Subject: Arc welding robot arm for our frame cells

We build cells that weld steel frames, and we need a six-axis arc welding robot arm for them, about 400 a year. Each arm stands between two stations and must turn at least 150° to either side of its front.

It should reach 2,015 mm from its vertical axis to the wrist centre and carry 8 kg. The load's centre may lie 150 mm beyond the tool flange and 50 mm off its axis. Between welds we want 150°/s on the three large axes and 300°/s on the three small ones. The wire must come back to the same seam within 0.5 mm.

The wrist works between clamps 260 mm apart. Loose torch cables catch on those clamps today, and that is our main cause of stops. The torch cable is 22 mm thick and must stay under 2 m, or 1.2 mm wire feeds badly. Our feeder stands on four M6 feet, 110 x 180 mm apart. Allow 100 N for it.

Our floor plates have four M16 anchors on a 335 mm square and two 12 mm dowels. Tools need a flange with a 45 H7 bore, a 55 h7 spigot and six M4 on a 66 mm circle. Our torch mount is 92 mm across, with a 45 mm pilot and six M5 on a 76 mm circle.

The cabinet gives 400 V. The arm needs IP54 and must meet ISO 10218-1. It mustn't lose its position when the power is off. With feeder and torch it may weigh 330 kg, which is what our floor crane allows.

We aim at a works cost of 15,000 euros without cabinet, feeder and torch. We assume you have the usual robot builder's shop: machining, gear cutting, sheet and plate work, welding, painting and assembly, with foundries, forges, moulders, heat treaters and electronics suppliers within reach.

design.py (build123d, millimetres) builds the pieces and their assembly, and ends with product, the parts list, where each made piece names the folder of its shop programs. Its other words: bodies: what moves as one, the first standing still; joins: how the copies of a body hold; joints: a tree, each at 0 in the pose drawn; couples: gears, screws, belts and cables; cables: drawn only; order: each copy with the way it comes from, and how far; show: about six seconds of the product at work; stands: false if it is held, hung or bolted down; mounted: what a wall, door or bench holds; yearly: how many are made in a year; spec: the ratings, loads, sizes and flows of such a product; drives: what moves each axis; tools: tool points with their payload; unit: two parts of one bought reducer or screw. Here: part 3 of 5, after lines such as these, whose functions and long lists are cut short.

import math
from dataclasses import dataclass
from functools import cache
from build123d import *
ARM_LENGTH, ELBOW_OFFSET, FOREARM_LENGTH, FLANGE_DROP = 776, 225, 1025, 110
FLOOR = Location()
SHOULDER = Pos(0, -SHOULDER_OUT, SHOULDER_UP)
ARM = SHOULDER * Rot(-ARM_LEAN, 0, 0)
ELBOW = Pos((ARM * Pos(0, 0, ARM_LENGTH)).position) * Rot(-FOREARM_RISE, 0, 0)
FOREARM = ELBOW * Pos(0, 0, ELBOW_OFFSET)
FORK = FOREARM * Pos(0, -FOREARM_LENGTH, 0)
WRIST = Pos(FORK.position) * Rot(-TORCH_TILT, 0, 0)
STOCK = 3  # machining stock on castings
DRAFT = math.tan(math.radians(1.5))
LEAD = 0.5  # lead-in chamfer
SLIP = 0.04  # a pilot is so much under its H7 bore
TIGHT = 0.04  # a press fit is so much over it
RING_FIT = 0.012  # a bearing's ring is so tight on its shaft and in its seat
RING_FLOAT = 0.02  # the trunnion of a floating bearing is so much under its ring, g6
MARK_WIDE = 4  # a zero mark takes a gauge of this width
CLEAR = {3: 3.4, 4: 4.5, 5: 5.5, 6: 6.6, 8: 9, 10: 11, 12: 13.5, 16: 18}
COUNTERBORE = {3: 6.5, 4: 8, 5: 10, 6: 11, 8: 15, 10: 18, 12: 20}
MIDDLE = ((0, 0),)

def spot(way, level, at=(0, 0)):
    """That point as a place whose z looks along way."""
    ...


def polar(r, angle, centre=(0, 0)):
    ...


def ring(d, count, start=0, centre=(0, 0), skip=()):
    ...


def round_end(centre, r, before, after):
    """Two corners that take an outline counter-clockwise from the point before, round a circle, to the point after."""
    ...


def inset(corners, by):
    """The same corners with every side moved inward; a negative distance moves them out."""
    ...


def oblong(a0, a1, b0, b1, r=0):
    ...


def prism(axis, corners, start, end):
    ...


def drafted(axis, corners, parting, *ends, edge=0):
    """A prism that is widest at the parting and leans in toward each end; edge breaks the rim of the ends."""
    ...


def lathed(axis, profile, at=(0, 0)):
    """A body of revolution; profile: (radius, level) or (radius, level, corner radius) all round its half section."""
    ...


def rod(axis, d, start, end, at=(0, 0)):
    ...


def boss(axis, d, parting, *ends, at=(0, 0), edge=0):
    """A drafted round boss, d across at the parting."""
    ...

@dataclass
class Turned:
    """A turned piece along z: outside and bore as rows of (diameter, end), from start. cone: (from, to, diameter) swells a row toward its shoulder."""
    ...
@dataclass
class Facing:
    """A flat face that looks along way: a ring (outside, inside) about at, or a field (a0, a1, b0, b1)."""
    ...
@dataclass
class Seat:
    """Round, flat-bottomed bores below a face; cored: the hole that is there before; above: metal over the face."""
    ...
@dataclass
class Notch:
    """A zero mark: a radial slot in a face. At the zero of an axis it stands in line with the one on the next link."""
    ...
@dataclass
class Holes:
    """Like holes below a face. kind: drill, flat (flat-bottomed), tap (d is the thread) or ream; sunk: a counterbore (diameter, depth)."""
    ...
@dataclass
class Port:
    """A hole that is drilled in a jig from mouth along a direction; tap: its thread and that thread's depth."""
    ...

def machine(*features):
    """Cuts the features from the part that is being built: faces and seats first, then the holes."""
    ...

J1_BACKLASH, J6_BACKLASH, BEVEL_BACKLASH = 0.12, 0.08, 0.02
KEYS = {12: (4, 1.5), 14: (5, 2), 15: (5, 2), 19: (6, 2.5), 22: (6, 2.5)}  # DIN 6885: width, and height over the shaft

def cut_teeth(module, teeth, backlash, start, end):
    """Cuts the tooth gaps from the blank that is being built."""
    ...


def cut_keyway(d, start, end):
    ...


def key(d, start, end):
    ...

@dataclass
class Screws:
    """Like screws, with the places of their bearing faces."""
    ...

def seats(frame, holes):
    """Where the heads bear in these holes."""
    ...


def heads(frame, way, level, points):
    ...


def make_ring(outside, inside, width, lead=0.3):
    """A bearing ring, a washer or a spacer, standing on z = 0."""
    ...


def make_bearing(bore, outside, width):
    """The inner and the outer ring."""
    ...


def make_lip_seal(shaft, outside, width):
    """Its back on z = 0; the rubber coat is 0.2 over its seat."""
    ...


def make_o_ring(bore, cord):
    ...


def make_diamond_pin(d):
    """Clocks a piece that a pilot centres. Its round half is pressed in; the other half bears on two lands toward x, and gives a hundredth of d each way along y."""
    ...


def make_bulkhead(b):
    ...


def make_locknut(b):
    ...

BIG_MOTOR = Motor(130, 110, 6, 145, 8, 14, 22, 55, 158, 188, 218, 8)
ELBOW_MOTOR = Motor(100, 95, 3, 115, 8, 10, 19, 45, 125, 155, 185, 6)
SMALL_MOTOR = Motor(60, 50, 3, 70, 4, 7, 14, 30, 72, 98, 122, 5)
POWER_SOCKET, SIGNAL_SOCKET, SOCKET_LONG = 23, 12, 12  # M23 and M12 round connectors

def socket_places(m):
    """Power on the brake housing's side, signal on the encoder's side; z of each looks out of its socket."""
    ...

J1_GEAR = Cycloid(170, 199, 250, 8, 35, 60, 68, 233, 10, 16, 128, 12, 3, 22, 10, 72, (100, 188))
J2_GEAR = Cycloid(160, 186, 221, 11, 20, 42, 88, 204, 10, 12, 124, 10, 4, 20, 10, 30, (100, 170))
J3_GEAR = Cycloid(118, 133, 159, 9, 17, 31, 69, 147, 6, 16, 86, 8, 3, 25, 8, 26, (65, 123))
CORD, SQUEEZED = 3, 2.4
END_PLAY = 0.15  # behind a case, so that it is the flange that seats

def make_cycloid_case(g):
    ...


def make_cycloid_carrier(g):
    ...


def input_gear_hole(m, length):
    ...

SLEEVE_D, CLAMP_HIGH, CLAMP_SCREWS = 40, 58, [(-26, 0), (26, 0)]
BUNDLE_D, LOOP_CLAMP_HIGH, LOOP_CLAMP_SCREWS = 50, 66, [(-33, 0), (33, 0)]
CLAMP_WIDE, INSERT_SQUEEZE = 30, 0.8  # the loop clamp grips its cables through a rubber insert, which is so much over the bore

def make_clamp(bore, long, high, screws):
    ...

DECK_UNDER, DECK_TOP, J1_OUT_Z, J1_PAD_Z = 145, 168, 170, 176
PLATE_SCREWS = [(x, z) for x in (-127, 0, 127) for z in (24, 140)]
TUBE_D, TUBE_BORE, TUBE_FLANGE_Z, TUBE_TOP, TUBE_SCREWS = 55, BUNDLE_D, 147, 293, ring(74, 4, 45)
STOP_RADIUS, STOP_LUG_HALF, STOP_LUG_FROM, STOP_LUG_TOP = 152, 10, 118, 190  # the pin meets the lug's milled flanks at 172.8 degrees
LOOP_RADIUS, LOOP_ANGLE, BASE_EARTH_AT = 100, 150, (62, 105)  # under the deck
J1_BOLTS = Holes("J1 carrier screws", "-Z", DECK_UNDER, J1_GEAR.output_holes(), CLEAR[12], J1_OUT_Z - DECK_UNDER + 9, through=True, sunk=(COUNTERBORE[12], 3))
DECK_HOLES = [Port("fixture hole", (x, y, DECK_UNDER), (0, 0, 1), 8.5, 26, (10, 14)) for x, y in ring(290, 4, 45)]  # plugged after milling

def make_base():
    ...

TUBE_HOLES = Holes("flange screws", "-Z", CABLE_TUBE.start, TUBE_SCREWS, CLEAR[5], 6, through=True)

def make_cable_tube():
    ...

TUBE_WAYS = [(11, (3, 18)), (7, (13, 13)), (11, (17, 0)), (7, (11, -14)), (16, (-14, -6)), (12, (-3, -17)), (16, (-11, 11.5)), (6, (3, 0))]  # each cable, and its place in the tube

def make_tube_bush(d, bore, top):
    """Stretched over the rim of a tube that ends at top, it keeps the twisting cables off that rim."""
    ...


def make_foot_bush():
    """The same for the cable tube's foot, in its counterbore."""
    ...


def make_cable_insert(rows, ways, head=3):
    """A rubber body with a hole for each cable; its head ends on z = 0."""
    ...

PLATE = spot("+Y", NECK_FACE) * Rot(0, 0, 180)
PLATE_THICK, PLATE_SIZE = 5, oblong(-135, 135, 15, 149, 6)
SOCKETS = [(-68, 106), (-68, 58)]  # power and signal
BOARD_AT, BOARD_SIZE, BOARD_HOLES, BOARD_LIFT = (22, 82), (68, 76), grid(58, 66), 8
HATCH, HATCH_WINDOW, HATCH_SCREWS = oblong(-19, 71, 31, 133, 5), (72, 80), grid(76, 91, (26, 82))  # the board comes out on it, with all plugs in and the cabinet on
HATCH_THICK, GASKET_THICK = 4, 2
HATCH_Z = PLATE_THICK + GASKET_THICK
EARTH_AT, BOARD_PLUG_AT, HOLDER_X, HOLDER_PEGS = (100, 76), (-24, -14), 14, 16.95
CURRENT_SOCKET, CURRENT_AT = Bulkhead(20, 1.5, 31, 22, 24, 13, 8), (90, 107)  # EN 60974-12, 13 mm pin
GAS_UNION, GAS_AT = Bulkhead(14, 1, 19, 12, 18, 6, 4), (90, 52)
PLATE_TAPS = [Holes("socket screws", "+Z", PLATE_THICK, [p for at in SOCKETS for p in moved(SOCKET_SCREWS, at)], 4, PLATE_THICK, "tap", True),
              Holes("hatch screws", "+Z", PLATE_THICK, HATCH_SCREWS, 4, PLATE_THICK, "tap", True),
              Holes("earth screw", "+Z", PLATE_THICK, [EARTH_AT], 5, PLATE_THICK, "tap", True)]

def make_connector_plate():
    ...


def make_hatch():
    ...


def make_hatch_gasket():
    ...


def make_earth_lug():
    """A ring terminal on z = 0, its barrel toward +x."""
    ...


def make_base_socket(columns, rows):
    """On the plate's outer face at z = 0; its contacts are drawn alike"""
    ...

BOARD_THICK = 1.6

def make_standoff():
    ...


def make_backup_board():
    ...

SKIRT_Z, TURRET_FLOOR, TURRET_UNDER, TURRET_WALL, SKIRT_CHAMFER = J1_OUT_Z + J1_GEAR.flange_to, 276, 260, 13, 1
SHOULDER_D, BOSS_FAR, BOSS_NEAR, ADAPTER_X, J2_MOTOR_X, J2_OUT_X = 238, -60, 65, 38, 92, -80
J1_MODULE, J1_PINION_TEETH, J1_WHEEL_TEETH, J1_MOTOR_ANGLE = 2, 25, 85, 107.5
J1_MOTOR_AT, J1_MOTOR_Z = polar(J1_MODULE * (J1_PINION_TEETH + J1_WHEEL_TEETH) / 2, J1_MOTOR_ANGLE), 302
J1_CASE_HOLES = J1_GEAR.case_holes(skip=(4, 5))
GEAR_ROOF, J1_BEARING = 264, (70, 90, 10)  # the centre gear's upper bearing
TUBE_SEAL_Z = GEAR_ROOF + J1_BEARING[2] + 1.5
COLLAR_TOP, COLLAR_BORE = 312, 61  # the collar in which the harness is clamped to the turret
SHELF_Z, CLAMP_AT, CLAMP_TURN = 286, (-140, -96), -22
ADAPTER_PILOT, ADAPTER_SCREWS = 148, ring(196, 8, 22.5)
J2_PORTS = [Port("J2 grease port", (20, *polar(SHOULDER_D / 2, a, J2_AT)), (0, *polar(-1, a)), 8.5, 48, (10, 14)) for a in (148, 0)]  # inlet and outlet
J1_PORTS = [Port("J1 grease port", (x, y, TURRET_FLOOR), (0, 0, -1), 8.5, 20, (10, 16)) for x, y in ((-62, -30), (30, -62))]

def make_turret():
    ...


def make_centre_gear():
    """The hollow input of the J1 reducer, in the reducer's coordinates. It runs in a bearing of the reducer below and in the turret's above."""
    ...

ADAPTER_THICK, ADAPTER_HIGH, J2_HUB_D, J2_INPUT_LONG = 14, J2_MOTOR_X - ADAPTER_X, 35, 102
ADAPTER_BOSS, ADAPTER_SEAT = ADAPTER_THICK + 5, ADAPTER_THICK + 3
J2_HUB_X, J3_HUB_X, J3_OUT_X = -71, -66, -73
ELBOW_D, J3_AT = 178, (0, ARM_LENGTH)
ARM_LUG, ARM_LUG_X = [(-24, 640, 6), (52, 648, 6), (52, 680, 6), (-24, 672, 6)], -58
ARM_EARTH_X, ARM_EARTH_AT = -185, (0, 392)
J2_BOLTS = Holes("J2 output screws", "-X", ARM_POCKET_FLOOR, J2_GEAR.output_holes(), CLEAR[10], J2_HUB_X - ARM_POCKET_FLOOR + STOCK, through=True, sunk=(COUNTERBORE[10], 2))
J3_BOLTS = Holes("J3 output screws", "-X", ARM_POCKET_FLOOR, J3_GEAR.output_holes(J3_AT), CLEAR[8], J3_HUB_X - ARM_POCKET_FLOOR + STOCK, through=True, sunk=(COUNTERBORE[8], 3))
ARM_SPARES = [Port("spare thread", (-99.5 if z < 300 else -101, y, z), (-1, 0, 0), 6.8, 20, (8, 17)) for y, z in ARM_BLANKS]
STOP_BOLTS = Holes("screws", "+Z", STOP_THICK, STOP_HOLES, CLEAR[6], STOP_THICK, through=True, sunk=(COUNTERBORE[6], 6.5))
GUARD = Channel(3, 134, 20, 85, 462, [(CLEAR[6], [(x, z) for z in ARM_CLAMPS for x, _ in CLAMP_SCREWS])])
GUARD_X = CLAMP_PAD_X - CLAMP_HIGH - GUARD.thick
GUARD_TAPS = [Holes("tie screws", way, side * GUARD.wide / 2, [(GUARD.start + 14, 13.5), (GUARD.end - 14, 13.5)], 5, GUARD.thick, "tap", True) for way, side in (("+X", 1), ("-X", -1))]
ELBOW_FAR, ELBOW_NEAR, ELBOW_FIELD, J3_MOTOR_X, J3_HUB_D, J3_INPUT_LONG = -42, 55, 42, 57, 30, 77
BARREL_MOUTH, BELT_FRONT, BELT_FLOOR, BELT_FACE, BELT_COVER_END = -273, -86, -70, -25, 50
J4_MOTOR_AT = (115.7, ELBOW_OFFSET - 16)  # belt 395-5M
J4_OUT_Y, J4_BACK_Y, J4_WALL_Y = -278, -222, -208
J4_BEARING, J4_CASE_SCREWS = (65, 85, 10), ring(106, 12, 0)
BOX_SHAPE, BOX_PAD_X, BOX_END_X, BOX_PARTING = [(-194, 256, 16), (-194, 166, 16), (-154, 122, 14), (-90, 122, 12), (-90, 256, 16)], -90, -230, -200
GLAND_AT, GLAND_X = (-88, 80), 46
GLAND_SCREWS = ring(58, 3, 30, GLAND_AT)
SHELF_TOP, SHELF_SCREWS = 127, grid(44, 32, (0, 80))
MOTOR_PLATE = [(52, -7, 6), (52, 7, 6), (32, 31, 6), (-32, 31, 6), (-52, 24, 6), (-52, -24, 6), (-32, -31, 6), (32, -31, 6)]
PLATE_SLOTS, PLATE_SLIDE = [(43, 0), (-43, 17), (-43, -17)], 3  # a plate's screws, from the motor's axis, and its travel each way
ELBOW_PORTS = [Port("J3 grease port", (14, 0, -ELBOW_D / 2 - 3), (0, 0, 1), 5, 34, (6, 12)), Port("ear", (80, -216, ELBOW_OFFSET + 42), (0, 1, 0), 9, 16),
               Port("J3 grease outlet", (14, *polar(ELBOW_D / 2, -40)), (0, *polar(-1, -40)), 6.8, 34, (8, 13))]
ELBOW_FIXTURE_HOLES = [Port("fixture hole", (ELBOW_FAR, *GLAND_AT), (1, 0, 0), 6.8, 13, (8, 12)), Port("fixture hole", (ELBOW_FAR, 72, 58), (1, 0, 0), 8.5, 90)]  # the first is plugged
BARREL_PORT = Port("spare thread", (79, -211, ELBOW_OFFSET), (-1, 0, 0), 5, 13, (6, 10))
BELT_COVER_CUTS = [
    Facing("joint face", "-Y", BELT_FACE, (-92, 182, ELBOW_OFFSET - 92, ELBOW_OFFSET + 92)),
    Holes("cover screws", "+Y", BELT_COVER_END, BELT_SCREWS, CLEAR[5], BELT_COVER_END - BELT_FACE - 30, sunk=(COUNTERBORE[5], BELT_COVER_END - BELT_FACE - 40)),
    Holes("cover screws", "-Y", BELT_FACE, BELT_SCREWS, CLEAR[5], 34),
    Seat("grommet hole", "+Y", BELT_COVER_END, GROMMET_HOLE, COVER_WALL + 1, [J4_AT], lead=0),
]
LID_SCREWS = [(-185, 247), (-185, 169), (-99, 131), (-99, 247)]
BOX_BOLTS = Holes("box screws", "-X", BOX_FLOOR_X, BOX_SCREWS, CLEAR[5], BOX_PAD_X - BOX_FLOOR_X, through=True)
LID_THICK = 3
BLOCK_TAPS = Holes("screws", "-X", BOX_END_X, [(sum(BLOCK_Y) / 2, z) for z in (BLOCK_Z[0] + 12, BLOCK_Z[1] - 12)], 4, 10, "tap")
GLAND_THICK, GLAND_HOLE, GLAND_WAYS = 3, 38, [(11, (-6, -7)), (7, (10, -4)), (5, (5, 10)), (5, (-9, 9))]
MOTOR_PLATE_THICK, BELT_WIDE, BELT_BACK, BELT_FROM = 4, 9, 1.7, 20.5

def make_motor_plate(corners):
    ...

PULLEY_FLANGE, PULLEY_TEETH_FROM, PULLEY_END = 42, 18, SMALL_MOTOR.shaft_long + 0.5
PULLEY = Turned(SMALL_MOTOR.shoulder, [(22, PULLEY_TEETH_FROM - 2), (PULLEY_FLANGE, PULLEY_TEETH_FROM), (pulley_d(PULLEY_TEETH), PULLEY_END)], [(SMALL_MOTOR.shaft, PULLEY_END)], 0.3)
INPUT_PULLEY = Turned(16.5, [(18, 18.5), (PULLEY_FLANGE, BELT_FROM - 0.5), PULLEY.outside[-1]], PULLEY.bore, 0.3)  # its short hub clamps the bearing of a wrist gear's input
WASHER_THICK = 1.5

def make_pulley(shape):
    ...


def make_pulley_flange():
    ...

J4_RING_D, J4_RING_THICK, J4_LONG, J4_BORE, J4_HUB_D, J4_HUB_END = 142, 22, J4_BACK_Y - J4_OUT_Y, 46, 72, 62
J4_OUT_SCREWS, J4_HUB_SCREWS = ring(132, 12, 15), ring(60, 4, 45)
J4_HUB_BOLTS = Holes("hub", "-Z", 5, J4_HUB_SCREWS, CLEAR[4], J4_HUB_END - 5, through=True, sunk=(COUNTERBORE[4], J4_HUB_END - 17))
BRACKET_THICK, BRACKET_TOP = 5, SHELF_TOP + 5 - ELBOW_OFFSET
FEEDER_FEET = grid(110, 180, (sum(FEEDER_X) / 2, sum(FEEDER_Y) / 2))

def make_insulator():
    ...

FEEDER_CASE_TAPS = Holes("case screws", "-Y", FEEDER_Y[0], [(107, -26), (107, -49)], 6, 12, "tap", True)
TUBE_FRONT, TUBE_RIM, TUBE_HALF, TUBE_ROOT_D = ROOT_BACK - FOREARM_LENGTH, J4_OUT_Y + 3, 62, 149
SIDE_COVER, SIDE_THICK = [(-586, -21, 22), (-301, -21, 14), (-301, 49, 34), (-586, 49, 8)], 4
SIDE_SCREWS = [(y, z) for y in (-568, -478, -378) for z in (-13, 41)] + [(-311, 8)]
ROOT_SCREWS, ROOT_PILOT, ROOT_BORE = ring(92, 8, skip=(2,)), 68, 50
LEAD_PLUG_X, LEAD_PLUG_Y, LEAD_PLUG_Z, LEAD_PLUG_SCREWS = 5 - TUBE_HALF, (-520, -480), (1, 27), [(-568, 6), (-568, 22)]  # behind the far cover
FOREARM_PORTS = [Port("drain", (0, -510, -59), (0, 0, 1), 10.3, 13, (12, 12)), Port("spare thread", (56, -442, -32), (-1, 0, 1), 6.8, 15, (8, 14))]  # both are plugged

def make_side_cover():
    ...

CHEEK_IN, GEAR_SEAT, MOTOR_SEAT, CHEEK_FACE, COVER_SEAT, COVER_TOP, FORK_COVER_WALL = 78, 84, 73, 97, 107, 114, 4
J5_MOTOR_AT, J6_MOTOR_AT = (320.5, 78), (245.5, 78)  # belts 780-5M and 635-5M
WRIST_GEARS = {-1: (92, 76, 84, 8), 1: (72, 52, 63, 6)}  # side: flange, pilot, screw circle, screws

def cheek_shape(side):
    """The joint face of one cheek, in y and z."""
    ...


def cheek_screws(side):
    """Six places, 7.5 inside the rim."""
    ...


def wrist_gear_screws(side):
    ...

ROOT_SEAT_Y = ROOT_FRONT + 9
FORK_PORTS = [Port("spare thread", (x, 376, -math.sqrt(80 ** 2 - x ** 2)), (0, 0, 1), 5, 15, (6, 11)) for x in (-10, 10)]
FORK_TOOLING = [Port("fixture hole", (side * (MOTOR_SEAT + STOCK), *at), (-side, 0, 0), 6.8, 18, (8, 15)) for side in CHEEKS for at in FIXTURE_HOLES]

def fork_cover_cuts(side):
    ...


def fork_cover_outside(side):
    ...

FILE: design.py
def fork_cover_room(side):
    with BuildPart() as part:
        add(drafted("X", inset(cheek_shape(side), 6), side * (CHEEK_FACE - STOCK), side * (COVER_TOP - FORK_COVER_WALL), edge=2))
        add([boss("X", 14, side * COVER_TOP, side * (CHEEK_FACE - STOCK - 1), at=p) for p in cheek_screws(side)], mode=Mode.SUBTRACT)
    return part.part


def make_fork_cover(side):
    with BuildPart() as part:
        add(fork_cover_outside(side) - fork_cover_room(side))
        machine(*fork_cover_cuts(side))
    return part.part


def make_j5_cover():
    return make_fork_cover(-1)


def make_j6_cover():
    return make_fork_cover(1)


# ---------------------------------------------------------------- flat strain wave gears of J5 and J6: z runs outward from the wrist centre
LUG_IN, LUG_OUT, LUG_D = 48, 76, 90
GEAR_FLANGE_TOP, CUP_FROM, CUP_TOP = GEAR_SEAT + 4, 74, 82
WAVE_SIZES = {-1: (69, 49.4), 1: (44, 34.5)}  # side: the output's diameter, and the wave generator's
J5_OUT_Z, J5_OUT_D, J5_OUT_SCREWS = 68, WAVE_SIZES[-1][0], ring(61, 8, 22.5)
J6_SHAFT, J6_SHAFT_END, J6_SHOULDER, J6_NOSE_END = 15, 49, 62, 63.5
SUPPORT_BEARING, GENERATOR_BEARING, GENERATOR_PILOT = (50, 65, 7), (15, 28, 7), 8
SUPPORT_PLAY = 0.5  # between the support bearing's inner ring and its shoulder
GENERATOR_BEARING_Z = CUP_TOP + 0.5
GENERATOR_BEARING_TOP, INPUT_CAP_TOP = GENERATOR_BEARING_Z + GENERATOR_BEARING[2], GEAR_FLANGE_TOP + 2.5
J5_OUT_BOLTS = Holes("output", "+Z", CUP_TOP, J5_OUT_SCREWS, CLEAR[4], CUP_TOP - J5_OUT_Z, through=True)


def case_bolts(side, top, thick):
    return Holes("case screws", "+Z", top, wrist_gear_screws(side), CLEAR[4], thick, through=True)


def make_wrist_gear_case(side):
    """The J6 gear's case has a nose, which is the trunnion of the wrist's support bearing. The J5 gear locates the wrist, so this bearing floats on it,
    and the nose's shoulder keeps it in its seat."""
    flange, pilot, _, _ = WRIST_GEARS[side]
    start, nose = (CHEEK_IN, []) if side < 0 else (J6_NOSE_END, [(SUPPORT_BEARING[0] - RING_FLOAT, LUG_OUT + SUPPORT_PLAY)])
    with BuildPart() as part:
        revolve(Turned(start, [*nose, (pilot - SLIP, GEAR_SEAT), (flange, GEAR_FLANGE_TOP)], [(WAVE_SIZES[side][0] + 0.1, GEAR_FLANGE_TOP)], 0.3).section(), Axis.Z)
        machine(case_bolts(side, GEAR_FLANGE_TOP, GEAR_FLANGE_TOP - GEAR_SEAT))
    return part.part


def cut_cup(side):
    """The room of the wave generator, and of its pilot, which runs in a bearing of the unit."""
    add([rod("Z", WAVE_SIZES[side][1] + 0.1, CUP_FROM - 0.1, CUP_TOP), rod("Z", GENERATOR_PILOT + 0.1, CUP_FROM - 4.1, CUP_FROM)], mode=Mode.SUBTRACT)


def make_j5_output():
    with BuildPart() as part:
        revolve(Turned(J5_OUT_Z, [(J5_OUT_D - SLIP, CUP_TOP)]).section(), Axis.Z)
        cut_cup(-1)
        machine(J5_OUT_BOLTS)
    return part.part


def make_j6_output():
    with BuildPart() as part:
        revolve(Turned(J6_SHAFT_END, [(J6_SHAFT + 0.025, J6_SHOULDER), (22, J6_NOSE_END), (WAVE_SIZES[1][0], CUP_TOP)], lead=0.3).section(), Axis.Z)
        cut_cup(1)
        add(key(J6_SHAFT, J6_SHAFT_END + 1, J6_SHOULDER - 1))
    return part.part


GENERATOR_TAP = Holes("shaft end", "+Z", MOTOR_SEAT + SMALL_MOTOR.shaft_long, MIDDLE, 5, 12.5, "tap")


def input_key(play):
    """DIN 6885 A 5 x 5 x 10, or its seat; it goes in after the bearing."""
    (wide, high), r, start = KEYS[SMALL_MOTOR.shaft], SMALL_MOTOR.shaft / 2, GENERATOR_BEARING_TOP + 2
    return prism("X", inset(oblong(-wide / 2, wide / 2, start, start + 10, wide / 2), play), r + high - wide, r + high)


def make_input_key():
    with BuildPart() as part:
        add(input_key(0.005))
    return part.part


def make_wave_generator(side):
    """It runs on its pilot and in the input cap's bearing, which take the belt's pull."""
    shoulder, end = GENERATOR_BEARING_TOP - 0.2, MOTOR_SEAT + SMALL_MOTOR.shaft_long
    rows = [(GENERATOR_PILOT, CUP_FROM), (WAVE_SIZES[side][1], CUP_TOP - 0.5), (18.5, GENERATOR_BEARING_Z), (GENERATOR_BEARING[0] + RING_FIT, shoulder), (SMALL_MOTOR.shaft - 0.01, end)]
    with BuildPart() as part:
        revolve(Turned(CUP_FROM - 4, rows, lead=0.3).section(), Axis.Z)
        add(input_key(0), mode=Mode.SUBTRACT)
        machine(GENERATOR_TAP)
    return part.part


def input_cap(side):
    outside = [(34, GEAR_FLANGE_TOP - 1.5), (WAVE_SIZES[side][0] + 0.1 - SLIP, GEAR_FLANGE_TOP), (WRIST_GEARS[side][0], INPUT_CAP_TOP)]
    return Turned(GENERATOR_BEARING_Z, outside, [(GENERATOR_BEARING[1] - RING_FIT, GENERATOR_BEARING_TOP), (24, INPUT_CAP_TOP)], 0.3)


def input_cap_bolts(side):
    return case_bolts(side, INPUT_CAP_TOP, INPUT_CAP_TOP - GEAR_FLANGE_TOP)


def make_input_cap(side):
    with BuildPart() as part:
        revolve(input_cap(side).section(), Axis.Z)
        machine(input_cap_bolts(side))
    return part.part


# ---------------------------------------------------------------- wrist body: origin at the wrist centre, the flange toward -z
WRIST_D, WRIST_TOP, WRIST_FOOT, WRIST_HALF = 116, -32, -95, 36
MODULE, UPPER_TEETH, LOWER_TEETH, BEVEL_PINION_TEETH, BEVEL_WHEEL_TEETH = 1.5, 42, 34, 20, 50
PINION_AT = (0, -MODULE * (UPPER_TEETH + LOWER_TEETH) / 2)
CAP_X, GEAR_FLOOR_X, GEARS_X = 63, 52.5, (53.5, J6_SHOULDER)
HUB_WAY, HUB_WAY_X = 25, 43  # an anvil backs the upper gear through this hole while the J6 gear's shaft is pressed in
SHIM = 0.5  # behind each bevel gear, picked in steps of 0.02 to set the mesh
ROLLER_BEARING, BIG_BEARING, SMALL_BEARING, SLEEVE_OD, FLANGE_BORE = (60, 90, 13), (25, 37, 7), (12, 21, 5), 52, 45
ROLLER_TOP = WRIST_FOOT + ROLLER_BEARING[2]
LUG = [*round_end((0, 0), LUG_D / 2, (WRIST_HALF, -42), (-WRIST_HALF, -42)), (-WRIST_HALF, -42, 20), (-WRIST_HALF, WRIST_FOOT - STOCK, 5), (WRIST_HALF, WRIST_FOOT - STOCK, 5), (WRIST_HALF, -42, 20)]
CAP_SCREWS, CAP_DOWELS = [polar(39.5, 40), polar(39.5, 140), (-30, -34), (30, -34), (-28, -86), (28, -86)], [(0, 40), (-39.5, -3)]
RING_SCREWS = ring(102, 6, 30)
NIP = 0.2  # the roller bearing stands so far out of its seat, and the ring clamps it
WRIST_CUTS = [
    Facing("foot", "-Z", WRIST_FOOT + NIP, (-80, 80, -60, 60), stock=6 + NIP),
    Seat("roller bearing seat", "-Z", WRIST_FOOT + NIP, ROLLER_BEARING[1], ROLLER_BEARING[2] - NIP, cored=80, fit=True),
    Holes("ring screws", "-Z", WRIST_FOOT + NIP, RING_SCREWS, 4, 11, "tap"),
    Seat("top seal seat", "+Z", WRIST_TOP, 62, 5, cored=54, fit=True, above=0),
    Facing("J5 face", "-X", -LUG_OUT, (-48, 48, -101, 48)),
    Seat("J5 pilot", "-X", -LUG_OUT, J5_OUT_D, LUG_OUT - J5_OUT_Z, fit=True),
    Holes("J5 output screws", "-X", -J5_OUT_Z, J5_OUT_SCREWS, 4, 12, "tap"),
    Facing("cap face", "+X", CAP_X, (-48, 48, -101, 48)),
    Seat("upper gear room", "+X", CAP_X, 69, CAP_X - GEAR_FLOOR_X, lead=0),
    Seat("hub way", "+X", GEAR_FLOOR_X, HUB_WAY, GEAR_FLOOR_X - HUB_WAY_X + 1, fit=True),
    Seat("lower gear room", "+X", CAP_X, 57, CAP_X - GEAR_FLOOR_X, [PINION_AT], lead=0),
    Seat("pinion bearing seat", "+X", GEAR_FLOOR_X, BIG_BEARING[1] - RING_FIT, BIG_BEARING[2], [PINION_AT], fit=True),
    Seat("pinion way", "+X", GEAR_FLOOR_X - BIG_BEARING[2], 34, 19, [PINION_AT], lead=0),
    Holes("cap screws", "+X", CAP_X, CAP_SCREWS, 3, 8, "tap"),
    Holes("cap dowels", "+X", CAP_X, CAP_DOWELS, 3, 5, "ream"),
]
WRIST_MARK = Port("J5 zero mark", (4 - LUG_OUT, LUG_D / 2, 0), (0, -1, 0), MARK_WIDE, 3)


def wrist_outside():
    r = WRIST_D / 2
    with BuildPart() as part:
        add(drafted("X", inset(LUG, -CAP_X * DRAFT), 0, -LUG_OUT - STOCK, CAP_X + STOCK))
        add(prism("Y", oblong(-LUG_IN, LUG_IN, WRIST_TOP - 4, 60, 4), -60, 60), mode=Mode.SUBTRACT)
        add(lathed("Z", [(0, WRIST_FOOT - STOCK - 3), (r, WRIST_FOOT - STOCK - 1), (r, -56, 4), (r - 11, WRIST_TOP, 4), (0, WRIST_TOP)]))
        add([boss("X", HUB_WAY + 11, LUG_IN + 1, HUB_WAY_X, edge=2), *(boss("Z", 13, -58, -39, at=polar(r - 7, a), edge=3) for a in (225, 315))])  # and the two ears on the front shoulder
    return part.part


def wrist_room():
    return lathed("Z", [(0, -130), (41, -130), (41, WRIST_TOP - 8, 2), (27, WRIST_TOP - 8), (27, 0), (0, 0)])


def make_wrist_body():
    with BuildPart() as part:
        add(wrist_outside() - wrist_room())
        machine(*WRIST_CUTS, WRIST_MARK)
    return part.part


CAP_SHAPE = [(y, max(z, WRIST_FOOT), r) for y, z, r in LUG]
CAP_BOLTS = Holes("cap screws", "+X", LUG_OUT, CAP_SCREWS, CLEAR[3], LUG_OUT - CAP_X, through=True, sunk=(COUNTERBORE[3], 4))
CAP_CUTS = [
    Facing("joint face", "-X", CAP_X, (-48, 48, -98, 48), stock=1),
    Seat("seal seat", "-X", CAP_X, 58, LUG_OUT - CAP_X + 0.5, fit=True),
    Seat("pinion bearing seat", "-X", CAP_X, SMALL_BEARING[1] - RING_FIT, SMALL_BEARING[2], [PINION_AT], fit=True),
    Seat("shaft end room", "-X", CAP_X + SMALL_BEARING[2], 17, 2, [PINION_AT], lead=0),
    Holes("dowels", "-X", CAP_X, CAP_DOWELS, 3.05, 6),
    Facing("outer face", "+X", LUG_OUT, (-48, 48, -98, 48), stock=6),
    Seat("support bearing seat", "+X", LUG_OUT, SUPPORT_BEARING[1] - RING_FIT, SUPPORT_BEARING[2], cored=56, fit=True),
    CAP_BOLTS,
]


def make_gear_cap():
    with BuildPart() as part:
        add(prism("X", CAP_SHAPE, CAP_X, LUG_OUT))
        machine(*CAP_CUTS)
    return part.part


# The spur gears, keyed and pressed on their shafts: z runs along the wrist's x
UPPER_GEAR = Turned(J6_SHAFT_END - 0.5, [(HUB_WAY - 0.6, GEARS_X[0]), (MODULE * (UPPER_TEETH + 2), GEARS_X[1])], [(J6_SHAFT, GEARS_X[1])], 0.3)
LOWER_GEAR = Turned(GEAR_FLOOR_X, [(27, GEARS_X[0]), (MODULE * (LOWER_TEETH + 2), GEARS_X[1])], [(SMALL_BEARING[0], GEARS_X[1])], 0.3)


def make_upper_gear():
    with BuildPart() as part:
        revolve(UPPER_GEAR.section(), Axis.Z)
        cut_teeth(MODULE, UPPER_TEETH, J6_BACKLASH, GEARS_X[0] - 1, GEARS_X[1] + 0.5)
        cut_keyway(J6_SHAFT, UPPER_GEAR.start, GEARS_X[1])
    return part.part


def make_lower_gear():
    with BuildPart() as part:
        revolve(LOWER_GEAR.section(), Axis.Z)
        cut_teeth(MODULE, LOWER_TEETH, J6_BACKLASH, GEARS_X[0] - 0.5, GEARS_X[1] + 0.5)
        cut_keyway(SMALL_BEARING[0], 50, 75)
    return part.part


def make_sealing_cap():
    """Its back on z = 0; the rubber coat is 0.2 over its seat."""
    with BuildPart() as part:
        revolve(Turned(0, [(HUB_WAY + 0.2, 4)]).section(), Axis.Z)
        add(rod("Z", HUB_WAY - 3, 1.2, 4), mode=Mode.SUBTRACT)
    return part.part

def bevel_teeth(teeth, mate, face=9):
    """Straight bevel teeth with spherical involute flanks about z, with the apex at the origin; and the root cone's outer and inner (radius, z)."""
    cone, distance = math.atan2(teeth, mate), MODULE * math.hypot(teeth, mate) / 2
    base, inner = math.asin(math.sin(cone) * math.cos(math.radians(20))), 1 - face / distance
    back = lambda h: (MODULE * teeth / 2 + h * math.cos(cone), distance * math.cos(cone) - h * math.sin(cone))
    roll = lambda slant: math.acos(math.cos(slant) / math.cos(base)) / math.sin(base) - math.acos(math.tan(base) / math.tan(slant)) if slant > base else 0

    def flank(slant, side):
        turn = side * ((math.pi / 2 - BEVEL_BACKLASH / 2 / MODULE) / teeth + roll(cone) - roll(slant))
        ray = Vector(*polar(math.sin(slant), math.degrees(turn)), math.cos(slant))
        return ray * (distance / ray.dot(Vector(math.sin(cone), 0, math.cos(cone))))

    foot, low, tip = (cone + math.atan(h * MODULE / distance) for h in (-1.6, -1.1, 0.9))
    low = max(low, base)
    slants = [low + (tip - low) * (k / 6) ** 1.5 for k in range(7)]
    up, down = [flank(s, -1) for s in (foot, *slants)], [flank(s, 1) for s in (foot, *slants)][::-1]
    section = lambda f: Wire([Edge.make_line(up[0] * f, up[1] * f), Edge.make_spline([p * f for p in up[1:]]), Edge.make_line(up[-1] * f, down[0] * f),
                              Edge.make_spline([p * f for p in down[:-1]]), Edge.make_line(down[-2] * f, down[-1] * f), Edge.make_line(down[-1] * f, up[0] * f)])
    tooth = Solid.make_loft([section(1), section(inner)], ruled=True)
    root = back(-1.3 * MODULE)
    return [Rot(0, 0, 360 * k / teeth) * tooth for k in range(teeth)], root, (root[0] * inner, root[1] * inner)


def make_bevel_pinion():
    teeth, outer, inner = bevel_teeth(BEVEL_PINION_TEETH, BEVEL_WHEEL_TEETH)
    seat = GEAR_FLOOR_X - BIG_BEARING[2] - SHIM
    with BuildPart() as part:
        add(lathed("Z", [(0, inner[1]), inner, outer, (14, outer[1] + 1.5), (14, seat), (0, seat)]))
        revolve(Turned(seat - 1, [(BIG_BEARING[0] + RING_FIT, GEAR_FLOOR_X), (SMALL_BEARING[0] + 0.02, CAP_X), (SMALL_BEARING[0] + 0.01, CAP_X + SMALL_BEARING[2])], lead=0.3).section(), Axis.Z)
        add(key(SMALL_BEARING[0], GEAR_FLOOR_X + 0.5, GEARS_X[1] - 0.3))
        add(teeth, clean=False)
    return part.part


WHEEL_BACK, WHEEL_TURN = PINION_AT[1] - ROLLER_TOP - SHIM, (180 - 180 * BEVEL_PINION_TEETH / LOWER_TEETH) / BEVEL_WHEEL_TEETH
SET_ANGLES, SET_HIGH = (45, 135, 225, 315), 4  # the wheel keeps the flange in its bearing: its set screws stand in dimples
WHEEL_SET = [Port("set screw", (*polar(37, a - WHEEL_TURN), WHEEL_BACK - SET_HIGH), (*polar(-1, a - WHEEL_TURN), 0), 3.3, 13, (4, 12)) for a in SET_ANGLES]
FLANGE_DIMPLES = [Port("dimple", (*polar(SLEEVE_OD / 2 + 0.2, a), ROLLER_TOP + SHIM + SET_HIGH), (*polar(-1, a), 0), 4.1, 1.4) for a in SET_ANGLES]


def make_bevel_wheel():
    teeth, outer, inner = bevel_teeth(BEVEL_WHEEL_TEETH, BEVEL_PINION_TEETH)
    with BuildPart() as part:
        add(lathed("Z", [(SLEEVE_OD / 2, inner[1]), inner, outer, (37, outer[1] + 1), (37, WHEEL_BACK - 0.7), (34, WHEEL_BACK - 0.7), (34, WHEEL_BACK), (SLEEVE_OD / 2 + 0.5, WHEEL_BACK), (SLEEVE_OD / 2, WHEEL_BACK - 0.5)]))
        machine(*WHEEL_SET)
        add(teeth, clean=False)
    return part.part


FLANGE_D, FLANGE_SPIGOT, FLANGE_SCREWS = 76, 55, ring(66, 6)
FLANGE = Turned(-FLANGE_DROP - 2, [(FLANGE_SPIGOT - 0.02, -FLANGE_DROP), (FLANGE_D, WRIST_FOOT - 1), (68, WRIST_FOOT), (ROLLER_BEARING[0] + RING_FIT, ROLLER_TOP - 0.1), (SLEEVE_OD + TIGHT, ROLLER_TOP + 13), (SLEEVE_OD - 0.1, WRIST_TOP + 1)],
                [(FLANGE_BORE, WRIST_TOP + 1)])
FLANGE_TAPS = Holes("tool screws", "-Z", -FLANGE_DROP, FLANGE_SCREWS, 4, 10, "tap")
FLANGE_DOWEL = Holes("tool dowel", "-Z", -FLANGE_DROP, [polar(33, 90)], 4, 6, "ream")


def make_tool_flange():
    with BuildPart() as part:
        revolve(FLANGE.section(), Axis.Z)
        machine(FLANGE_TAPS, FLANGE_DOWEL, *FLANGE_DIMPLES)
    return part.part


def make_flange_bush():
    """Guards the mouth, which is where the torch cable bears; lower down the torch holds the cable on the axis."""
    with BuildPart() as part:
        revolve(Turned(-10, [(FLANGE_BORE + 0.2, 0), (SLEEVE_OD - 2, 2)], [(FLANGE_BORE - 3, 2)]).section(), Axis.Z)
    return part.part


RING_FOOT = WRIST_FOOT - 7
BEARING_RING = Turned(RING_FOOT, [(WRIST_D - 1, WRIST_FOOT)], [(84, WRIST_FOOT - 2), (80, WRIST_FOOT)])
RING_BOLTS = Holes("screws", "-Z", RING_FOOT, RING_SCREWS, CLEAR[4], 7, through=True, sunk=(COUNTERBORE[4], 4.2))
RING_MARK = Notch("J6 zero mark", "-Z", RING_FOOT, (49, 60), 120, 3)


def make_bearing_ring():
    with BuildPart() as part:
        revolve(BEARING_RING.section(), Axis.Z)
        machine(RING_BOLTS, RING_MARK)
    return part.part


# ---------------------------------------------------------------- torch
TORCH_D, MOUNT_TOP, MOUNT_RING, MOUNT_END, BOOT_TOP, NECK_TOP_Z = 92, -161, -205, -226, -262, -347
NECK_D, NECK_STRAIGHT, NECK_RADIUS, NECK_BEND, NECK_ON, NOZZLE_LONG = 18, 24, 90, 32, 86, 112
# The mount's phenolic body holds the welding voltage off the robot. One ring of screws ties it to the adapter, another ties the foot ring to it:
# 12 mm of phenolic lie between the two rings, and 19 mm of air between the first one's heads and the foot ring
MOUNT_BODY_TOP, MOUNT_SEAT, FOOT_RING_SEAT, MOUNT_BORE, MOUNT_PILOT = MOUNT_TOP - 11, -181, -215, 40, 48
MOUNT_SCREWS, FOOT_RING_SCREWS = ring(76, 6, 30), ring(76, 6)
# Pilots centre each ring on the next; two dowels and the neck's flat clock them, so the wire comes back to its place
MOUNT_DOWELS = [(polar(30, 30), MOUNT_BODY_TOP - 6, 24), (polar(28, 0), MOUNT_END - 5, 32)]  # place, lower end, length
SWITCH_GROOVE, SWITCH_SET_Z, NECK_SPIGOT, NECK_FLAT, NECK_SET_Z = 38, -219, 16, 7, NECK_TOP_Z + 9
TORCH_ADAPTER = Turned(MOUNT_TOP, [(TORCH_D, RING_FOOT - 1)], [(FLANGE_BORE, -FLANGE_DROP - 2.5), (FLANGE_SPIGOT, -FLANGE_DROP), (FLANGE_D + 2, RING_FOOT - 1)])
TORCH_ADAPTER_BOLTS = Holes("flange screws", "-Z", MOUNT_TOP, FLANGE_SCREWS, CLEAR[4], -FLANGE_DROP - MOUNT_TOP, through=True, sunk=(COUNTERBORE[4], -FLANGE_DROP - MOUNT_TOP - 12))
TORCH_ADAPTER_CUTS = [TORCH_ADAPTER_BOLTS, Holes("mount screws", "-Z", MOUNT_TOP, MOUNT_SCREWS, 5, 14, "tap"), Holes("mount dowel", "-Z", MOUNT_TOP, [MOUNT_DOWELS[0][0]], 4, 7, "ream"),
                      Holes("dowel", "+Z", -FLANGE_DROP, FLANGE_DOWEL.at, 4, 6, "ream"), Notch("J6 zero mark", "+Z", RING_FOOT - 1, (43, 49), 120, 4)]
MOUNT_BOLTS = Holes("mount screws", "-Z", MOUNT_RING, MOUNT_SCREWS, CLEAR[5], MOUNT_TOP - MOUNT_RING, through=True, sunk=(COUNTERBORE[5], MOUNT_SEAT - MOUNT_RING))
MOUNT_INSERTS = Holes("brass inserts", "-Z", MOUNT_RING, FOOT_RING_SCREWS, 5, 12, "tap")
FOOT_RING_BOLTS = Holes("foot ring screws", "-Z", MOUNT_END, FOOT_RING_SCREWS, CLEAR[5], MOUNT_RING - MOUNT_END, through=True, sunk=(COUNTERBORE[5], FOOT_RING_SEAT - MOUNT_END))
SWITCH_SET = [Port("set screw", (*polar(TORCH_D / 2 - 0.5, a), SWITCH_SET_Z), (*polar(-1, a), 0), 5, 26.5, (6, 26)) for a in (30, 150, 270)]
NECK_SET = Port("set screw", (0, 19, NECK_SET_Z), (0, -1, 0), 5, 12.5, (6, 12.2))
NECK_END = Pos(0, NECK_RADIUS, NECK_TOP_Z - NECK_STRAIGHT) * Rot(NECK_BEND, 0, 0) * Pos(0, -NECK_RADIUS, -NECK_ON)


def make_torch_adapter():
    with BuildPart() as part:
        revolve(TORCH_ADAPTER.section(), Axis.Z)
        machine(*TORCH_ADAPTER_CUTS)
    return part.part


def cut_mount_dowels():
    add([rod("Z", 4.02, start, start + long + 0.5, at) for at, start, long in MOUNT_DOWELS], mode=Mode.SUBTRACT)


def make_mount_top_ring():
    with BuildPart() as part:
        revolve(Turned(MOUNT_BODY_TOP, [(TORCH_D, MOUNT_TOP), (FLANGE_BORE - SLIP, MOUNT_TOP + 3)], [(MOUNT_PILOT, MOUNT_BODY_TOP + 3.5), (MOUNT_BORE, MOUNT_TOP + 3)]).section(), Axis.Z)
        cut_mount_dowels()
        machine(MOUNT_BOLTS)
    return part.part


def make_mount_body():
    with BuildPart() as part:
        revolve(Turned(MOUNT_RING - 3, [(MOUNT_PILOT - SLIP, MOUNT_RING), (TORCH_D - 2, MOUNT_BODY_TOP), (MOUNT_PILOT - SLIP, MOUNT_BODY_TOP + 3)], [(MOUNT_BORE, MOUNT_BODY_TOP + 3)]).section(), Axis.Z)
        cut_mount_dowels()
        machine(MOUNT_BOLTS, MOUNT_INSERTS)
    return part.part


def make_mount_foot_ring():
    with BuildPart() as part:
        revolve(Turned(MOUNT_END, [(TORCH_D - 1, MOUNT_RING)], [(MOUNT_BORE, MOUNT_RING - 3.5), (MOUNT_PILOT, MOUNT_RING)]).section(), Axis.Z)
        cut_mount_dowels()
        machine(FOOT_RING_BOLTS, *SWITCH_SET)
    return part.part


def neck_spigot(play, top):
    """The neck's end with its flat, or the socket for it."""
    return rod("Z", NECK_SPIGOT + play, NECK_TOP_Z, top) & prism("Z", oblong(-10, 10, -10, NECK_FLAT + max(play, 0)), NECK_TOP_Z, top)


def make_mount_nose():
    """The collision switch's housing with its grooved spigot, its bellows, and the neck's socket."""
    r, groove = (MOUNT_BORE - SLIP) / 2, SWITCH_GROOVE / 2
    spigot = [(16, MOUNT_END + 14), (r - LEAD, MOUNT_END + 14), (r, MOUNT_END + 14 - LEAD), (r, SWITCH_SET_Z + 3.2), (groove, SWITCH_SET_Z + 3.2), (groove, SWITCH_SET_Z - 3.2), (r, SWITCH_SET_Z - 3.2), (r, MOUNT_END)]
    folds = [p for k in range(3) for p in ((35, BOOT_TOP - 11 * k), (40, BOOT_TOP - 11 * k - 4), (40, BOOT_TOP - 11 * k - 7))]
    with BuildPart() as part:
        add(lathed("Z", [*spigot, (35, MOUNT_END), *folds, (36, -298, 10), (30, -316, 14), (19, -324), (21, -329, 6), (15, NECK_TOP_Z), (0, NECK_TOP_Z), (0, -250), (16, -250)]))
        add(neck_spigot(0.02, NECK_TOP_Z + 20), mode=Mode.SUBTRACT)
        cut_mount_dowels()
        machine(NECK_SET)
    return part.part


def make_torch_neck():
    with BuildPart() as part:
        with BuildLine(Plane.YZ) as line:
            top = Line((0, NECK_TOP_Z), (0, NECK_TOP_Z - NECK_STRAIGHT))
            bend = JernArc(top @ 1, (0, -1), NECK_RADIUS, NECK_BEND)
            PolarLine(polar(NECK_RADIUS, 180 + NECK_BEND, (NECK_RADIUS, NECK_TOP_Z - NECK_STRAIGHT)), NECK_ON, NECK_BEND - 90)
        with BuildSketch(Plane.XY.offset(NECK_TOP_Z)):
            Circle(NECK_D / 2)
        sweep(path=line.line)
        add([neck_spigot(-0.02, NECK_TOP_Z + 18), rod("Z", 26, NECK_TOP_Z, NECK_TOP_Z - 7), rod("Y", 9, 0, -22, (0, NECK_TOP_Z - 42)),
             NECK_END * rod("Z", 22, 0, 12), NECK_END * rod("Z", 16, 0, -14), NECK_END * rod("Z", 10, -14, -NOZZLE_LONG + 30), NECK_END * rod("Z", 7, -NOZZLE_LONG + 30, -NOZZLE_LONG + 2)])
    return part.part


def make_gas_nozzle():
    with BuildPart() as part:
        add(lathed("Z", [(8, 0), (11, 0), (11, -26), (10.5, -27), (10.5, 25 - NOZZLE_LONG), (8.5, -NOZZLE_LONG), (7, -NOZZLE_LONG), (8, 25 - NOZZLE_LONG)]))
    return part.part


# ---------------------------------------------------------------- where the drives sit
J1_UNIT = Pos(0, 0, J1_OUT_Z)
J2_CASE, J2_CARRIER = SHOULDER * spot("+X", J2_OUT_X), ARM * spot("+X", J2_OUT_X)
J3_CASE, J3_CARRIER = ELBOW * spot("+X", J3_OUT_X), ARM * spot("+X", J3_OUT_X, J3_AT)
J4_UNIT, J5_UNIT, J6_UNIT = FOREARM * spot("+Y", J4_OUT_Y), FORK * spot("-X", 0), FORK * spot("+X", 0)
ADAPTER = SHOULDER * spot("+X", ADAPTER_X)
J1_MOTOR, J2_MOTOR, J3_MOTOR = spot("-Z", J1_MOTOR_Z, J1_MOTOR_AT), SHOULDER * spot("-X", J2_MOTOR_X) * Rot(0, 0, 180), ELBOW * spot("-X", J3_MOTOR_X)
J1_SHAFT = J1_MOTOR * Rot(0, 0, -J1_MOTOR_ANGLE)
MOTOR_PLATES = [ELBOW * spot("+Y", BELT_FLOOR, J4_MOTOR_AT), FORK * spot("-X", -MOTOR_SEAT, J5_MOTOR_AT), FORK * spot("+X", MOTOR_SEAT, J6_MOTOR_AT)]
SMALL_MOTORS = [plate * Rot(0, 0, turn) for plate, turn in zip(MOTOR_PLATES, (180, 90, 90))]
PULLEYS = [*SMALL_MOTORS, J5_UNIT * Pos(0, 0, MOTOR_SEAT), J6_UNIT * Pos(0, 0, MOTOR_SEAT)]
GEAR_AXIS = WRIST * spot("+X", 0) * Rot(0, 0, -90)
PINION_AXIS = WRIST * spot("+X", 0, PINION_AT) * Rot(0, 0, 90 + 180 / LOWER_TEETH)
BEVEL_WHEEL = WRIST * spot("-Z", PINION_AT[1]) * Rot(0, 0, WHEEL_TURN)
BOARD = PLATE * Pos(*BOARD_AT, HATCH_Z - BOARD_LIFT) * Rot(0, 180, 0)
LOOP_CLAMP = spot("-Z", DECK_UNDER, polar(LOOP_RADIUS, LOOP_ANGLE)) * Rot(0, 0, -LOOP_ANGLE)
LOOP_Z, LOOP_END = DECK_UNDER - LOOP_CLAMP_HIGH / 2, 225
LOOP_INSERT = Pos(*polar(LOOP_RADIUS, LOOP_ANGLE), LOOP_Z) * Rot(0, 0, LOOP_ANGLE + 90) * Rot(0, 90, 0) * Rot(0, 0, -LOOP_END) * Pos(0, 0, -CLAMP_WIDE / 2)
TURRET_CLAMP = Pos(*CLAMP_AT, SHELF_Z) * Rot(0, 0, CLAMP_TURN)
GUARD_PLACE = ARM * spot("+X", GUARD_X)
STOP_PLACE, STOP_BLOCK = Pos(0, -STOP_RADIUS, SKIRT_Z + 4), ARM * spot("+X", ARM_LUG_X)
EARTHS = [PLATE * Pos(*EARTH_AT, -1) * Rot(0, 180, 0), spot("-Z", DECK_UNDER - 1, BASE_EARTH_AT) * Rot(0, 0, -55), ARM * spot("-X", ARM_EARTH_X - 1, ARM_EARTH_AT) * Rot(0, 0, 180)]  # plate, base, lower arm
WRIST_UNITS = {-1: J5_UNIT, 1: J6_UNIT}
J2_INPUT_END, J3_INPUT_END = seats(J2_MOTOR, input_gear_hole(BIG_MOTOR, J2_INPUT_LONG))[0], seats(J3_MOTOR, input_gear_hole(ELBOW_MOTOR, J3_INPUT_LONG))[0]
POWER_PLUG, SIGNAL_PLUG, ANGLE_POWER_PLUG, ANGLE_SIGNAL_PLUG = (POWER_SOCKET, 52), (SIGNAL_SOCKET, 40), (POWER_SOCKET, 62), (SIGNAL_SOCKET, 34)
J2_PLUGS = [J2_MOTOR * place for place in socket_places(BIG_MOTOR)]
J1_PLUGS, J3_PLUGS = ([motor * place * Rot(0, 0, turn) for place, turn in zip(socket_places(m), (0, -90))] for motor, m in ((J1_MOTOR, BIG_MOTOR), (J3_MOTOR, ELBOW_MOTOR)))
ORANGE, BLACK = "#f47216 paint", "black paint"


def motor_screws(m, *motors):
    return [motor * spot("-Z", -m.flange, p) for motor in motors for p in m.holes()]


def sunk_plugs(frame, ports, by):
    return [frame * port.place() * Pos(0, 0, -by) for port in ports]


# Cap screws are grade 12.9. In aluminium they get the torque of grade 8.8: the twelve M5 on each side of the J4 gear then press with 6.5 kN each,
# and those joints stay shut up to 2000 N m, against 600 at J3's peak. Only the J3 case screws, whose threads are long, get the full torque in aluminium.
# Screws in turning parts, set screws, tension screws and the stop pin get thread locker; plugs get thread sealant.
SCREWS = {
    "J1 carrier screw": Screws(12, 40, seats(FLOOR, J1_BOLTS)),
    "J1 case screw": Screws(10, 45, heads(J1_UNIT, "-Z", J1_GEAR.flange_from, J1_CASE_HOLES)),
    "Tube screw": Screws(5, 16, seats(FLOOR, TUBE_HOLES)),
    "Deck plug": Screws(10, 10, sunk_plugs(FLOOR, DECK_HOLES, 0), "ISO4026"),
    "Loop clamp screw": Screws(6, 80, heads(LOOP_CLAMP, "+Z", LOOP_CLAMP_HIGH, LOOP_CLAMP_SCREWS)),
    "Hatch screw": Screws(4, 10, heads(PLATE, "+Z", HATCH_Z + HATCH_THICK, HATCH_SCREWS), finish="zinc steel"),
    "Plate screw": Screws(5, 12, heads(PLATE, "+Z", PLATE_THICK, PLATE_SCREWS), finish="zinc steel"),
    "Socket screw": Screws(4, 8, heads(PLATE, "+Z", PLATE_THICK + 4, PLATE_TAPS[0].at), finish="zinc steel"),
    "Earth screw": Screws(5, 8, [place * Pos(0, 0, 2) for place in EARTHS], finish="zinc steel"),
    "Board screw": Screws(3, 6, heads(BOARD, "+Z", BOARD_THICK, BOARD_HOLES), finish="zinc steel"),
    "Pinion screw": Screws(8, 20, [J1_SHAFT * Pos(0, 0, BIG_MOTOR.shaft_long + 3.5)], "ISO7380"),
    "Large motor screw": Screws(8, 30, motor_screws(BIG_MOTOR, J1_MOTOR, J2_MOTOR), finish="zinc steel"),
    "Grease plug": Screws(10, 10, sunk_plugs(FLOOR, J1_PORTS, 0) + sunk_plugs(FLOOR, J2_PORTS, 2), "ISO4026", ORANGE),
    "J2 case screw": Screws(10, 40, heads(J2_CASE, "-Z", J2_GEAR.flange_from, J2_GEAR.case_holes()), finish=ORANGE),
    "J2 input screw": Screws(8, 30, [J2_INPUT_END * Pos(0, 0, 1)]),
    "J3 input screw": Screws(6, 25, [J3_INPUT_END * Pos(0, 0, 1)]),
    "Adapter screw": Screws(8, 30, heads(ADAPTER, "+Z", ADAPTER_SEAT, ADAPTER_SCREWS), finish=ORANGE),
    "J2 output screw": Screws(10, 40, seats(ARM, J2_BOLTS)),
    "J3 output screw": Screws(8, 40, seats(ARM, J3_BOLTS)),
    "Stop screw": Screws(6, 16, seats(STOP_BLOCK, STOP_BOLTS), finish="zinc steel"),
    "Blanking screw": Screws(8, 8, sunk_plugs(ARM, ARM_SPARES[2:], 1) + sunk_plugs(ELBOW, ELBOW_PORTS[2:], 2) + sunk_plugs(ELBOW, ELBOW_FIXTURE_HOLES[:1], 0)
                             + sunk_plugs(FORK, FORK_TOOLING, 1) + sunk_plugs(FOREARM, FOREARM_PORTS[1:], 1), "ISO4026"),
    "Spare screw": Screws(8, 12, sunk_plugs(ARM, ARM_SPARES[:2], 0)),
    "Drain plug": Screws(12, 10, sunk_plugs(FOREARM, FOREARM_PORTS[:1], 1), "ISO4026"),
    "Clamp screw": Screws(6, 70, heads(TURRET_CLAMP, "+Z", CLAMP_HIGH, CLAMP_SCREWS)),
    "Guard screw": Screws(6, 70, heads(GUARD_PLACE, "-Z", 0, GUARD.holes[0][1]), finish="zinc steel"),
    "Tie screw": Screws(5, 6, [place for holes in GUARD_TAPS for place in seats(GUARD_PLACE, holes)], "ISO7380", "zinc steel"),
    "J3 case screw": Screws(6, 30, heads(J3_CASE, "-Z", J3_GEAR.flange_from, J3_GEAR.case_holes()), finish=ORANGE),
    "J3 motor screw": Screws(8, 25, motor_screws(ELBOW_MOTOR, J3_MOTOR), finish="zinc steel"),
    "Port screw": Screws(6, 8, sunk_plugs(ELBOW, [ELBOW_PORTS[0], BARREL_PORT], 0) + sunk_plugs(FORK, FORK_PORTS, -1)),
    "Gland screw": Screws(4, 10, heads(ELBOW, "+X", GLAND_X + GLAND_THICK, GLAND_SCREWS), "ISO7380", "zinc steel"),
    "Box screw": Screws(5, 20, seats(ELBOW, BOX_BOLTS)),
    "Lid screw": Screws(4, 10, heads(ELBOW, "-X", BOX_END_X - LID_THICK, LID_SCREWS), "ISO7380", ORANGE),
    "Block screw": Screws(4, 12, heads(ELBOW, "-X", BOX_END_X - LID_THICK, BLOCK_TAPS.at), "ISO7380", ORANGE),
    "J4 case screw": Screws(5, 25, heads(FOREARM, "+Y", J4_WALL_Y, J4_CASE_SCREWS)),
    "J4 hub screw": Screws(4, 20, seats(J4_UNIT, J4_HUB_BOLTS)),
    "J4 output screw": Screws(5, 35, heads(J4_UNIT, "+Z", J4_RING_THICK, J4_OUT_SCREWS)),
    "Small motor screw": Screws(4, 12, motor_screws(SMALL_MOTOR, *SMALL_MOTORS)),
    "Tension screw": Screws(4, 12, [place for plate in MOTOR_PLATES for place in heads(plate, "+Z", MOTOR_PLATE_THICK, PLATE_SLOTS)]),
    "Pulley screw": Screws(5, 12, [place * Pos(0, 0, PULLEY_END + WASHER_THICK) for place in PULLEYS], "ISO7380"),
    "Belt cover screw": Screws(5, 50, seats(ELBOW, BELT_COVER_CUTS[1])),
    "Bracket screw": Screws(8, 16, heads(FOREARM, "+Z", BRACKET_TOP, SHELF_SCREWS), finish="zinc steel"),
    "Feeder screw": Screws(6, 14, heads(FOREARM, "-Z", BRACKET_TOP - BRACKET_THICK, FEEDER_FEET)),
    "Feeder case screw": Screws(6, 10, seats(FOREARM, FEEDER_CASE_TAPS), finish="zinc steel"),
    "Lead plug screw": Screws(4, 10, heads(FOREARM, "-X", LEAD_PLUG_X - 2, LEAD_PLUG_SCREWS), "ISO7380"),
    "Side cover screw": Screws(4, 10, heads(FOREARM, "+X", TUBE_HALF + SIDE_THICK, SIDE_SCREWS) + heads(FOREARM, "-X", -TUBE_HALF - SIDE_THICK, SIDE_SCREWS), "ISO7380", ORANGE),
    "Root screw": Screws(8, 45, heads(FORK, "-Y", ROOT_SEAT_Y, ROOT_SCREWS), finish=ORANGE),
    "Fork cover screw": Screws(4, 18, heads(FORK, "-X", -COVER_SEAT, cheek_screws(-1)) + heads(FORK, "+X", COVER_SEAT, cheek_screws(1)), finish=ORANGE),
    "Wrist gear screw": Screws(4, 12, [place for side, unit in WRIST_UNITS.items() for place in seats(unit, input_cap_bolts(side))], "ISO7380"),
    "J5 output screw": Screws(4, 25, seats(WRIST * spot("-X", 0), J5_OUT_BOLTS)),
    "Cap screw": Screws(3, 16, seats(WRIST, CAP_BOLTS), finish=ORANGE),
    "Wheel set screw": Screws(4, 10, sunk_plugs(BEVEL_WHEEL, WHEEL_SET, 2.5), "ISO4026"),
    "Ring screw": Screws(4, 12, seats(WRIST, RING_BOLTS)),
    "Tool screw": Screws(4, 20, seats(WRIST, TORCH_ADAPTER_BOLTS)),
    "Mount screw": Screws(5, 30, seats(WRIST, MOUNT_BOLTS), finish="zinc steel"),
    "Foot ring screw": Screws(5, 20, seats(WRIST, FOOT_RING_BOLTS), finish="zinc steel"),
    "Switch set screw": Screws(6, 25, sunk_plugs(WRIST, SWITCH_SET, (TORCH_D - 1 - SWITCH_GROOVE) / 2 - 25), "ISO4026"),
    "Neck set screw": Screws(6, 10, sunk_plugs(WRIST, [NECK_SET], NECK_SET.mouth[1] - NECK_FLAT - 10), "ISO4026"),
}


def o_rings(g, unit):
    """The ring on the output face, and the one on the case's end."""
    return unit * Pos(0, 0, SQUEEZED / 2) * make_o_ring(g.rings[0], CORD), unit * Pos(0, 0, g.long + END_PLAY - SQUEEZED / 2) * make_o_ring(g.rings[1], CORD)


def dowel(g, unit):
    """Its lands lie along the bolt circle."""
    return unit * Pos(*g.dowel_at()[0], 0.5 - g.dowel) * make_diamond_pin(g.dowel)


if __name__ == "__main__":
    standoff, clamp, motor_plate, side_cover, insulator = make_standoff(), make_clamp(SLEEVE_D, 71, CLAMP_HIGH, CLAMP_SCREWS), make_motor_plate(MOTOR_PLATE), make_side_cover(), make_insulator()
    pulley, input_pulley, pulley_flange, earth_lug = make_pulley(PULLEY), make_pulley(INPUT_PULLEY), make_pulley_flange(), make_earth_lug()
    lock_washer, plain_washer = make_ring(10, 5.3, 1, 0), make_ring(10, 5.3, 1, 0)
    assembly = Compound(children=[
        make_base(),  # Base-1
        make_cable_tube(),  # Cable tube-1
        spot("-Z", COLLAR_TOP) * make_cable_insert([(COLLAR_BORE + 6, 0), (COLLAR_BORE + 0.2, 14)], [(d, (x, -y)) for d, (x, y) in TUBE_WAYS]),  # Cable clamp insert-1
        Pos(0, 0, TUBE_FLANGE_Z + SQUEEZED / 2) * make_o_ring(TUBE_D, CORD),  # Tube O ring-1
        make_tube_bush(TUBE_D, TUBE_BORE, TUBE_TOP),  # Tube bush-1
        make_foot_bush(),  # Foot bush-1
        LOOP_CLAMP * make_clamp(BUNDLE_D, 86, LOOP_CLAMP_HIGH, LOOP_CLAMP_SCREWS),  # Loop clamp-1

        LOOP_INSERT * make_cable_insert([(BUNDLE_D + 6, 0), (BUNDLE_D + INSERT_SQUEEZE, CLAMP_WIDE)], TUBE_WAYS),  # Loop clamp insert-1
        PLATE * make_connector_plate(),  # Connector plate-1
        PLATE * Pos(*SOCKETS[0], PLATE_THICK) * make_base_socket(7, 3),  # Power socket-1
        PLATE * Pos(*SOCKETS[1], PLATE_THICK) * make_base_socket(7, 6),  # Signal socket-1
        PLATE * Pos(*CURRENT_AT, PLATE_THICK) * make_bulkhead(CURRENT_SOCKET),  # Current socket-1
        PLATE * Pos(*CURRENT_AT, 0) * make_locknut(CURRENT_SOCKET),  # Current socket nut-1
        PLATE * Pos(*GAS_AT, PLATE_THICK) * make_bulkhead(GAS_UNION),  # Gas union-1
        PLATE * Pos(*GAS_AT, 0) * make_locknut(GAS_UNION),  # Gas union nut-1
        *[place * Pos(0, 0, -1) * lock_washer for place in EARTHS],  # Toothed lock washer
        *[place * earth_lug for place in EARTHS],  # Earth lug
        *[place * Pos(0, 0, 1) * plain_washer for place in EARTHS],  # Plain washer
        PLATE * Pos(0, 0, PLATE_THICK) * make_hatch_gasket(),  # Hatch gasket-1
        PLATE * Pos(0, 0, HATCH_Z) * make_hatch(),  # Hatch-1
        *[BOARD * Pos(*at, -BOARD_LIFT) * standoff for at in BOARD_HOLES],  # Standoff
        BOARD * make_backup_board(),  # Backup board-1
        J1_UNIT * make_cycloid_carrier(J1_GEAR),  # J1 carrier-1
        J1_UNIT * make_cycloid_case(J1_GEAR),  # J1 case-1
        J1_UNIT * Rot(0, 0, J1_MOTOR_ANGLE) * make_centre_gear(),  # J1 centre gear-1
        Pos(0, 0, GEAR_ROOF) * make_bearing(*J1_BEARING)[0],  # Centre gear bearing inner-1
        Pos(0, 0, GEAR_ROOF) * make_bearing(*J1_BEARING)[1],  # Centre gear bearing outer-1
        o_rings(J1_GEAR, J1_UNIT)[0],  # J1 output O ring-1
        o_rings(J1_GEAR, J1_UNIT)[1],  # J1 case O ring-1
        *[dowel(J1_GEAR, J1_UNIT), dowel(J2_GEAR, J2_CARRIER)],  # Large dowel
        make_turret(),  # Turret-1
        spot("-Z", TUBE_SEAL_Z + 8) * make_lip_seal(TUBE_D, 72, 8),  # Tube seal-1
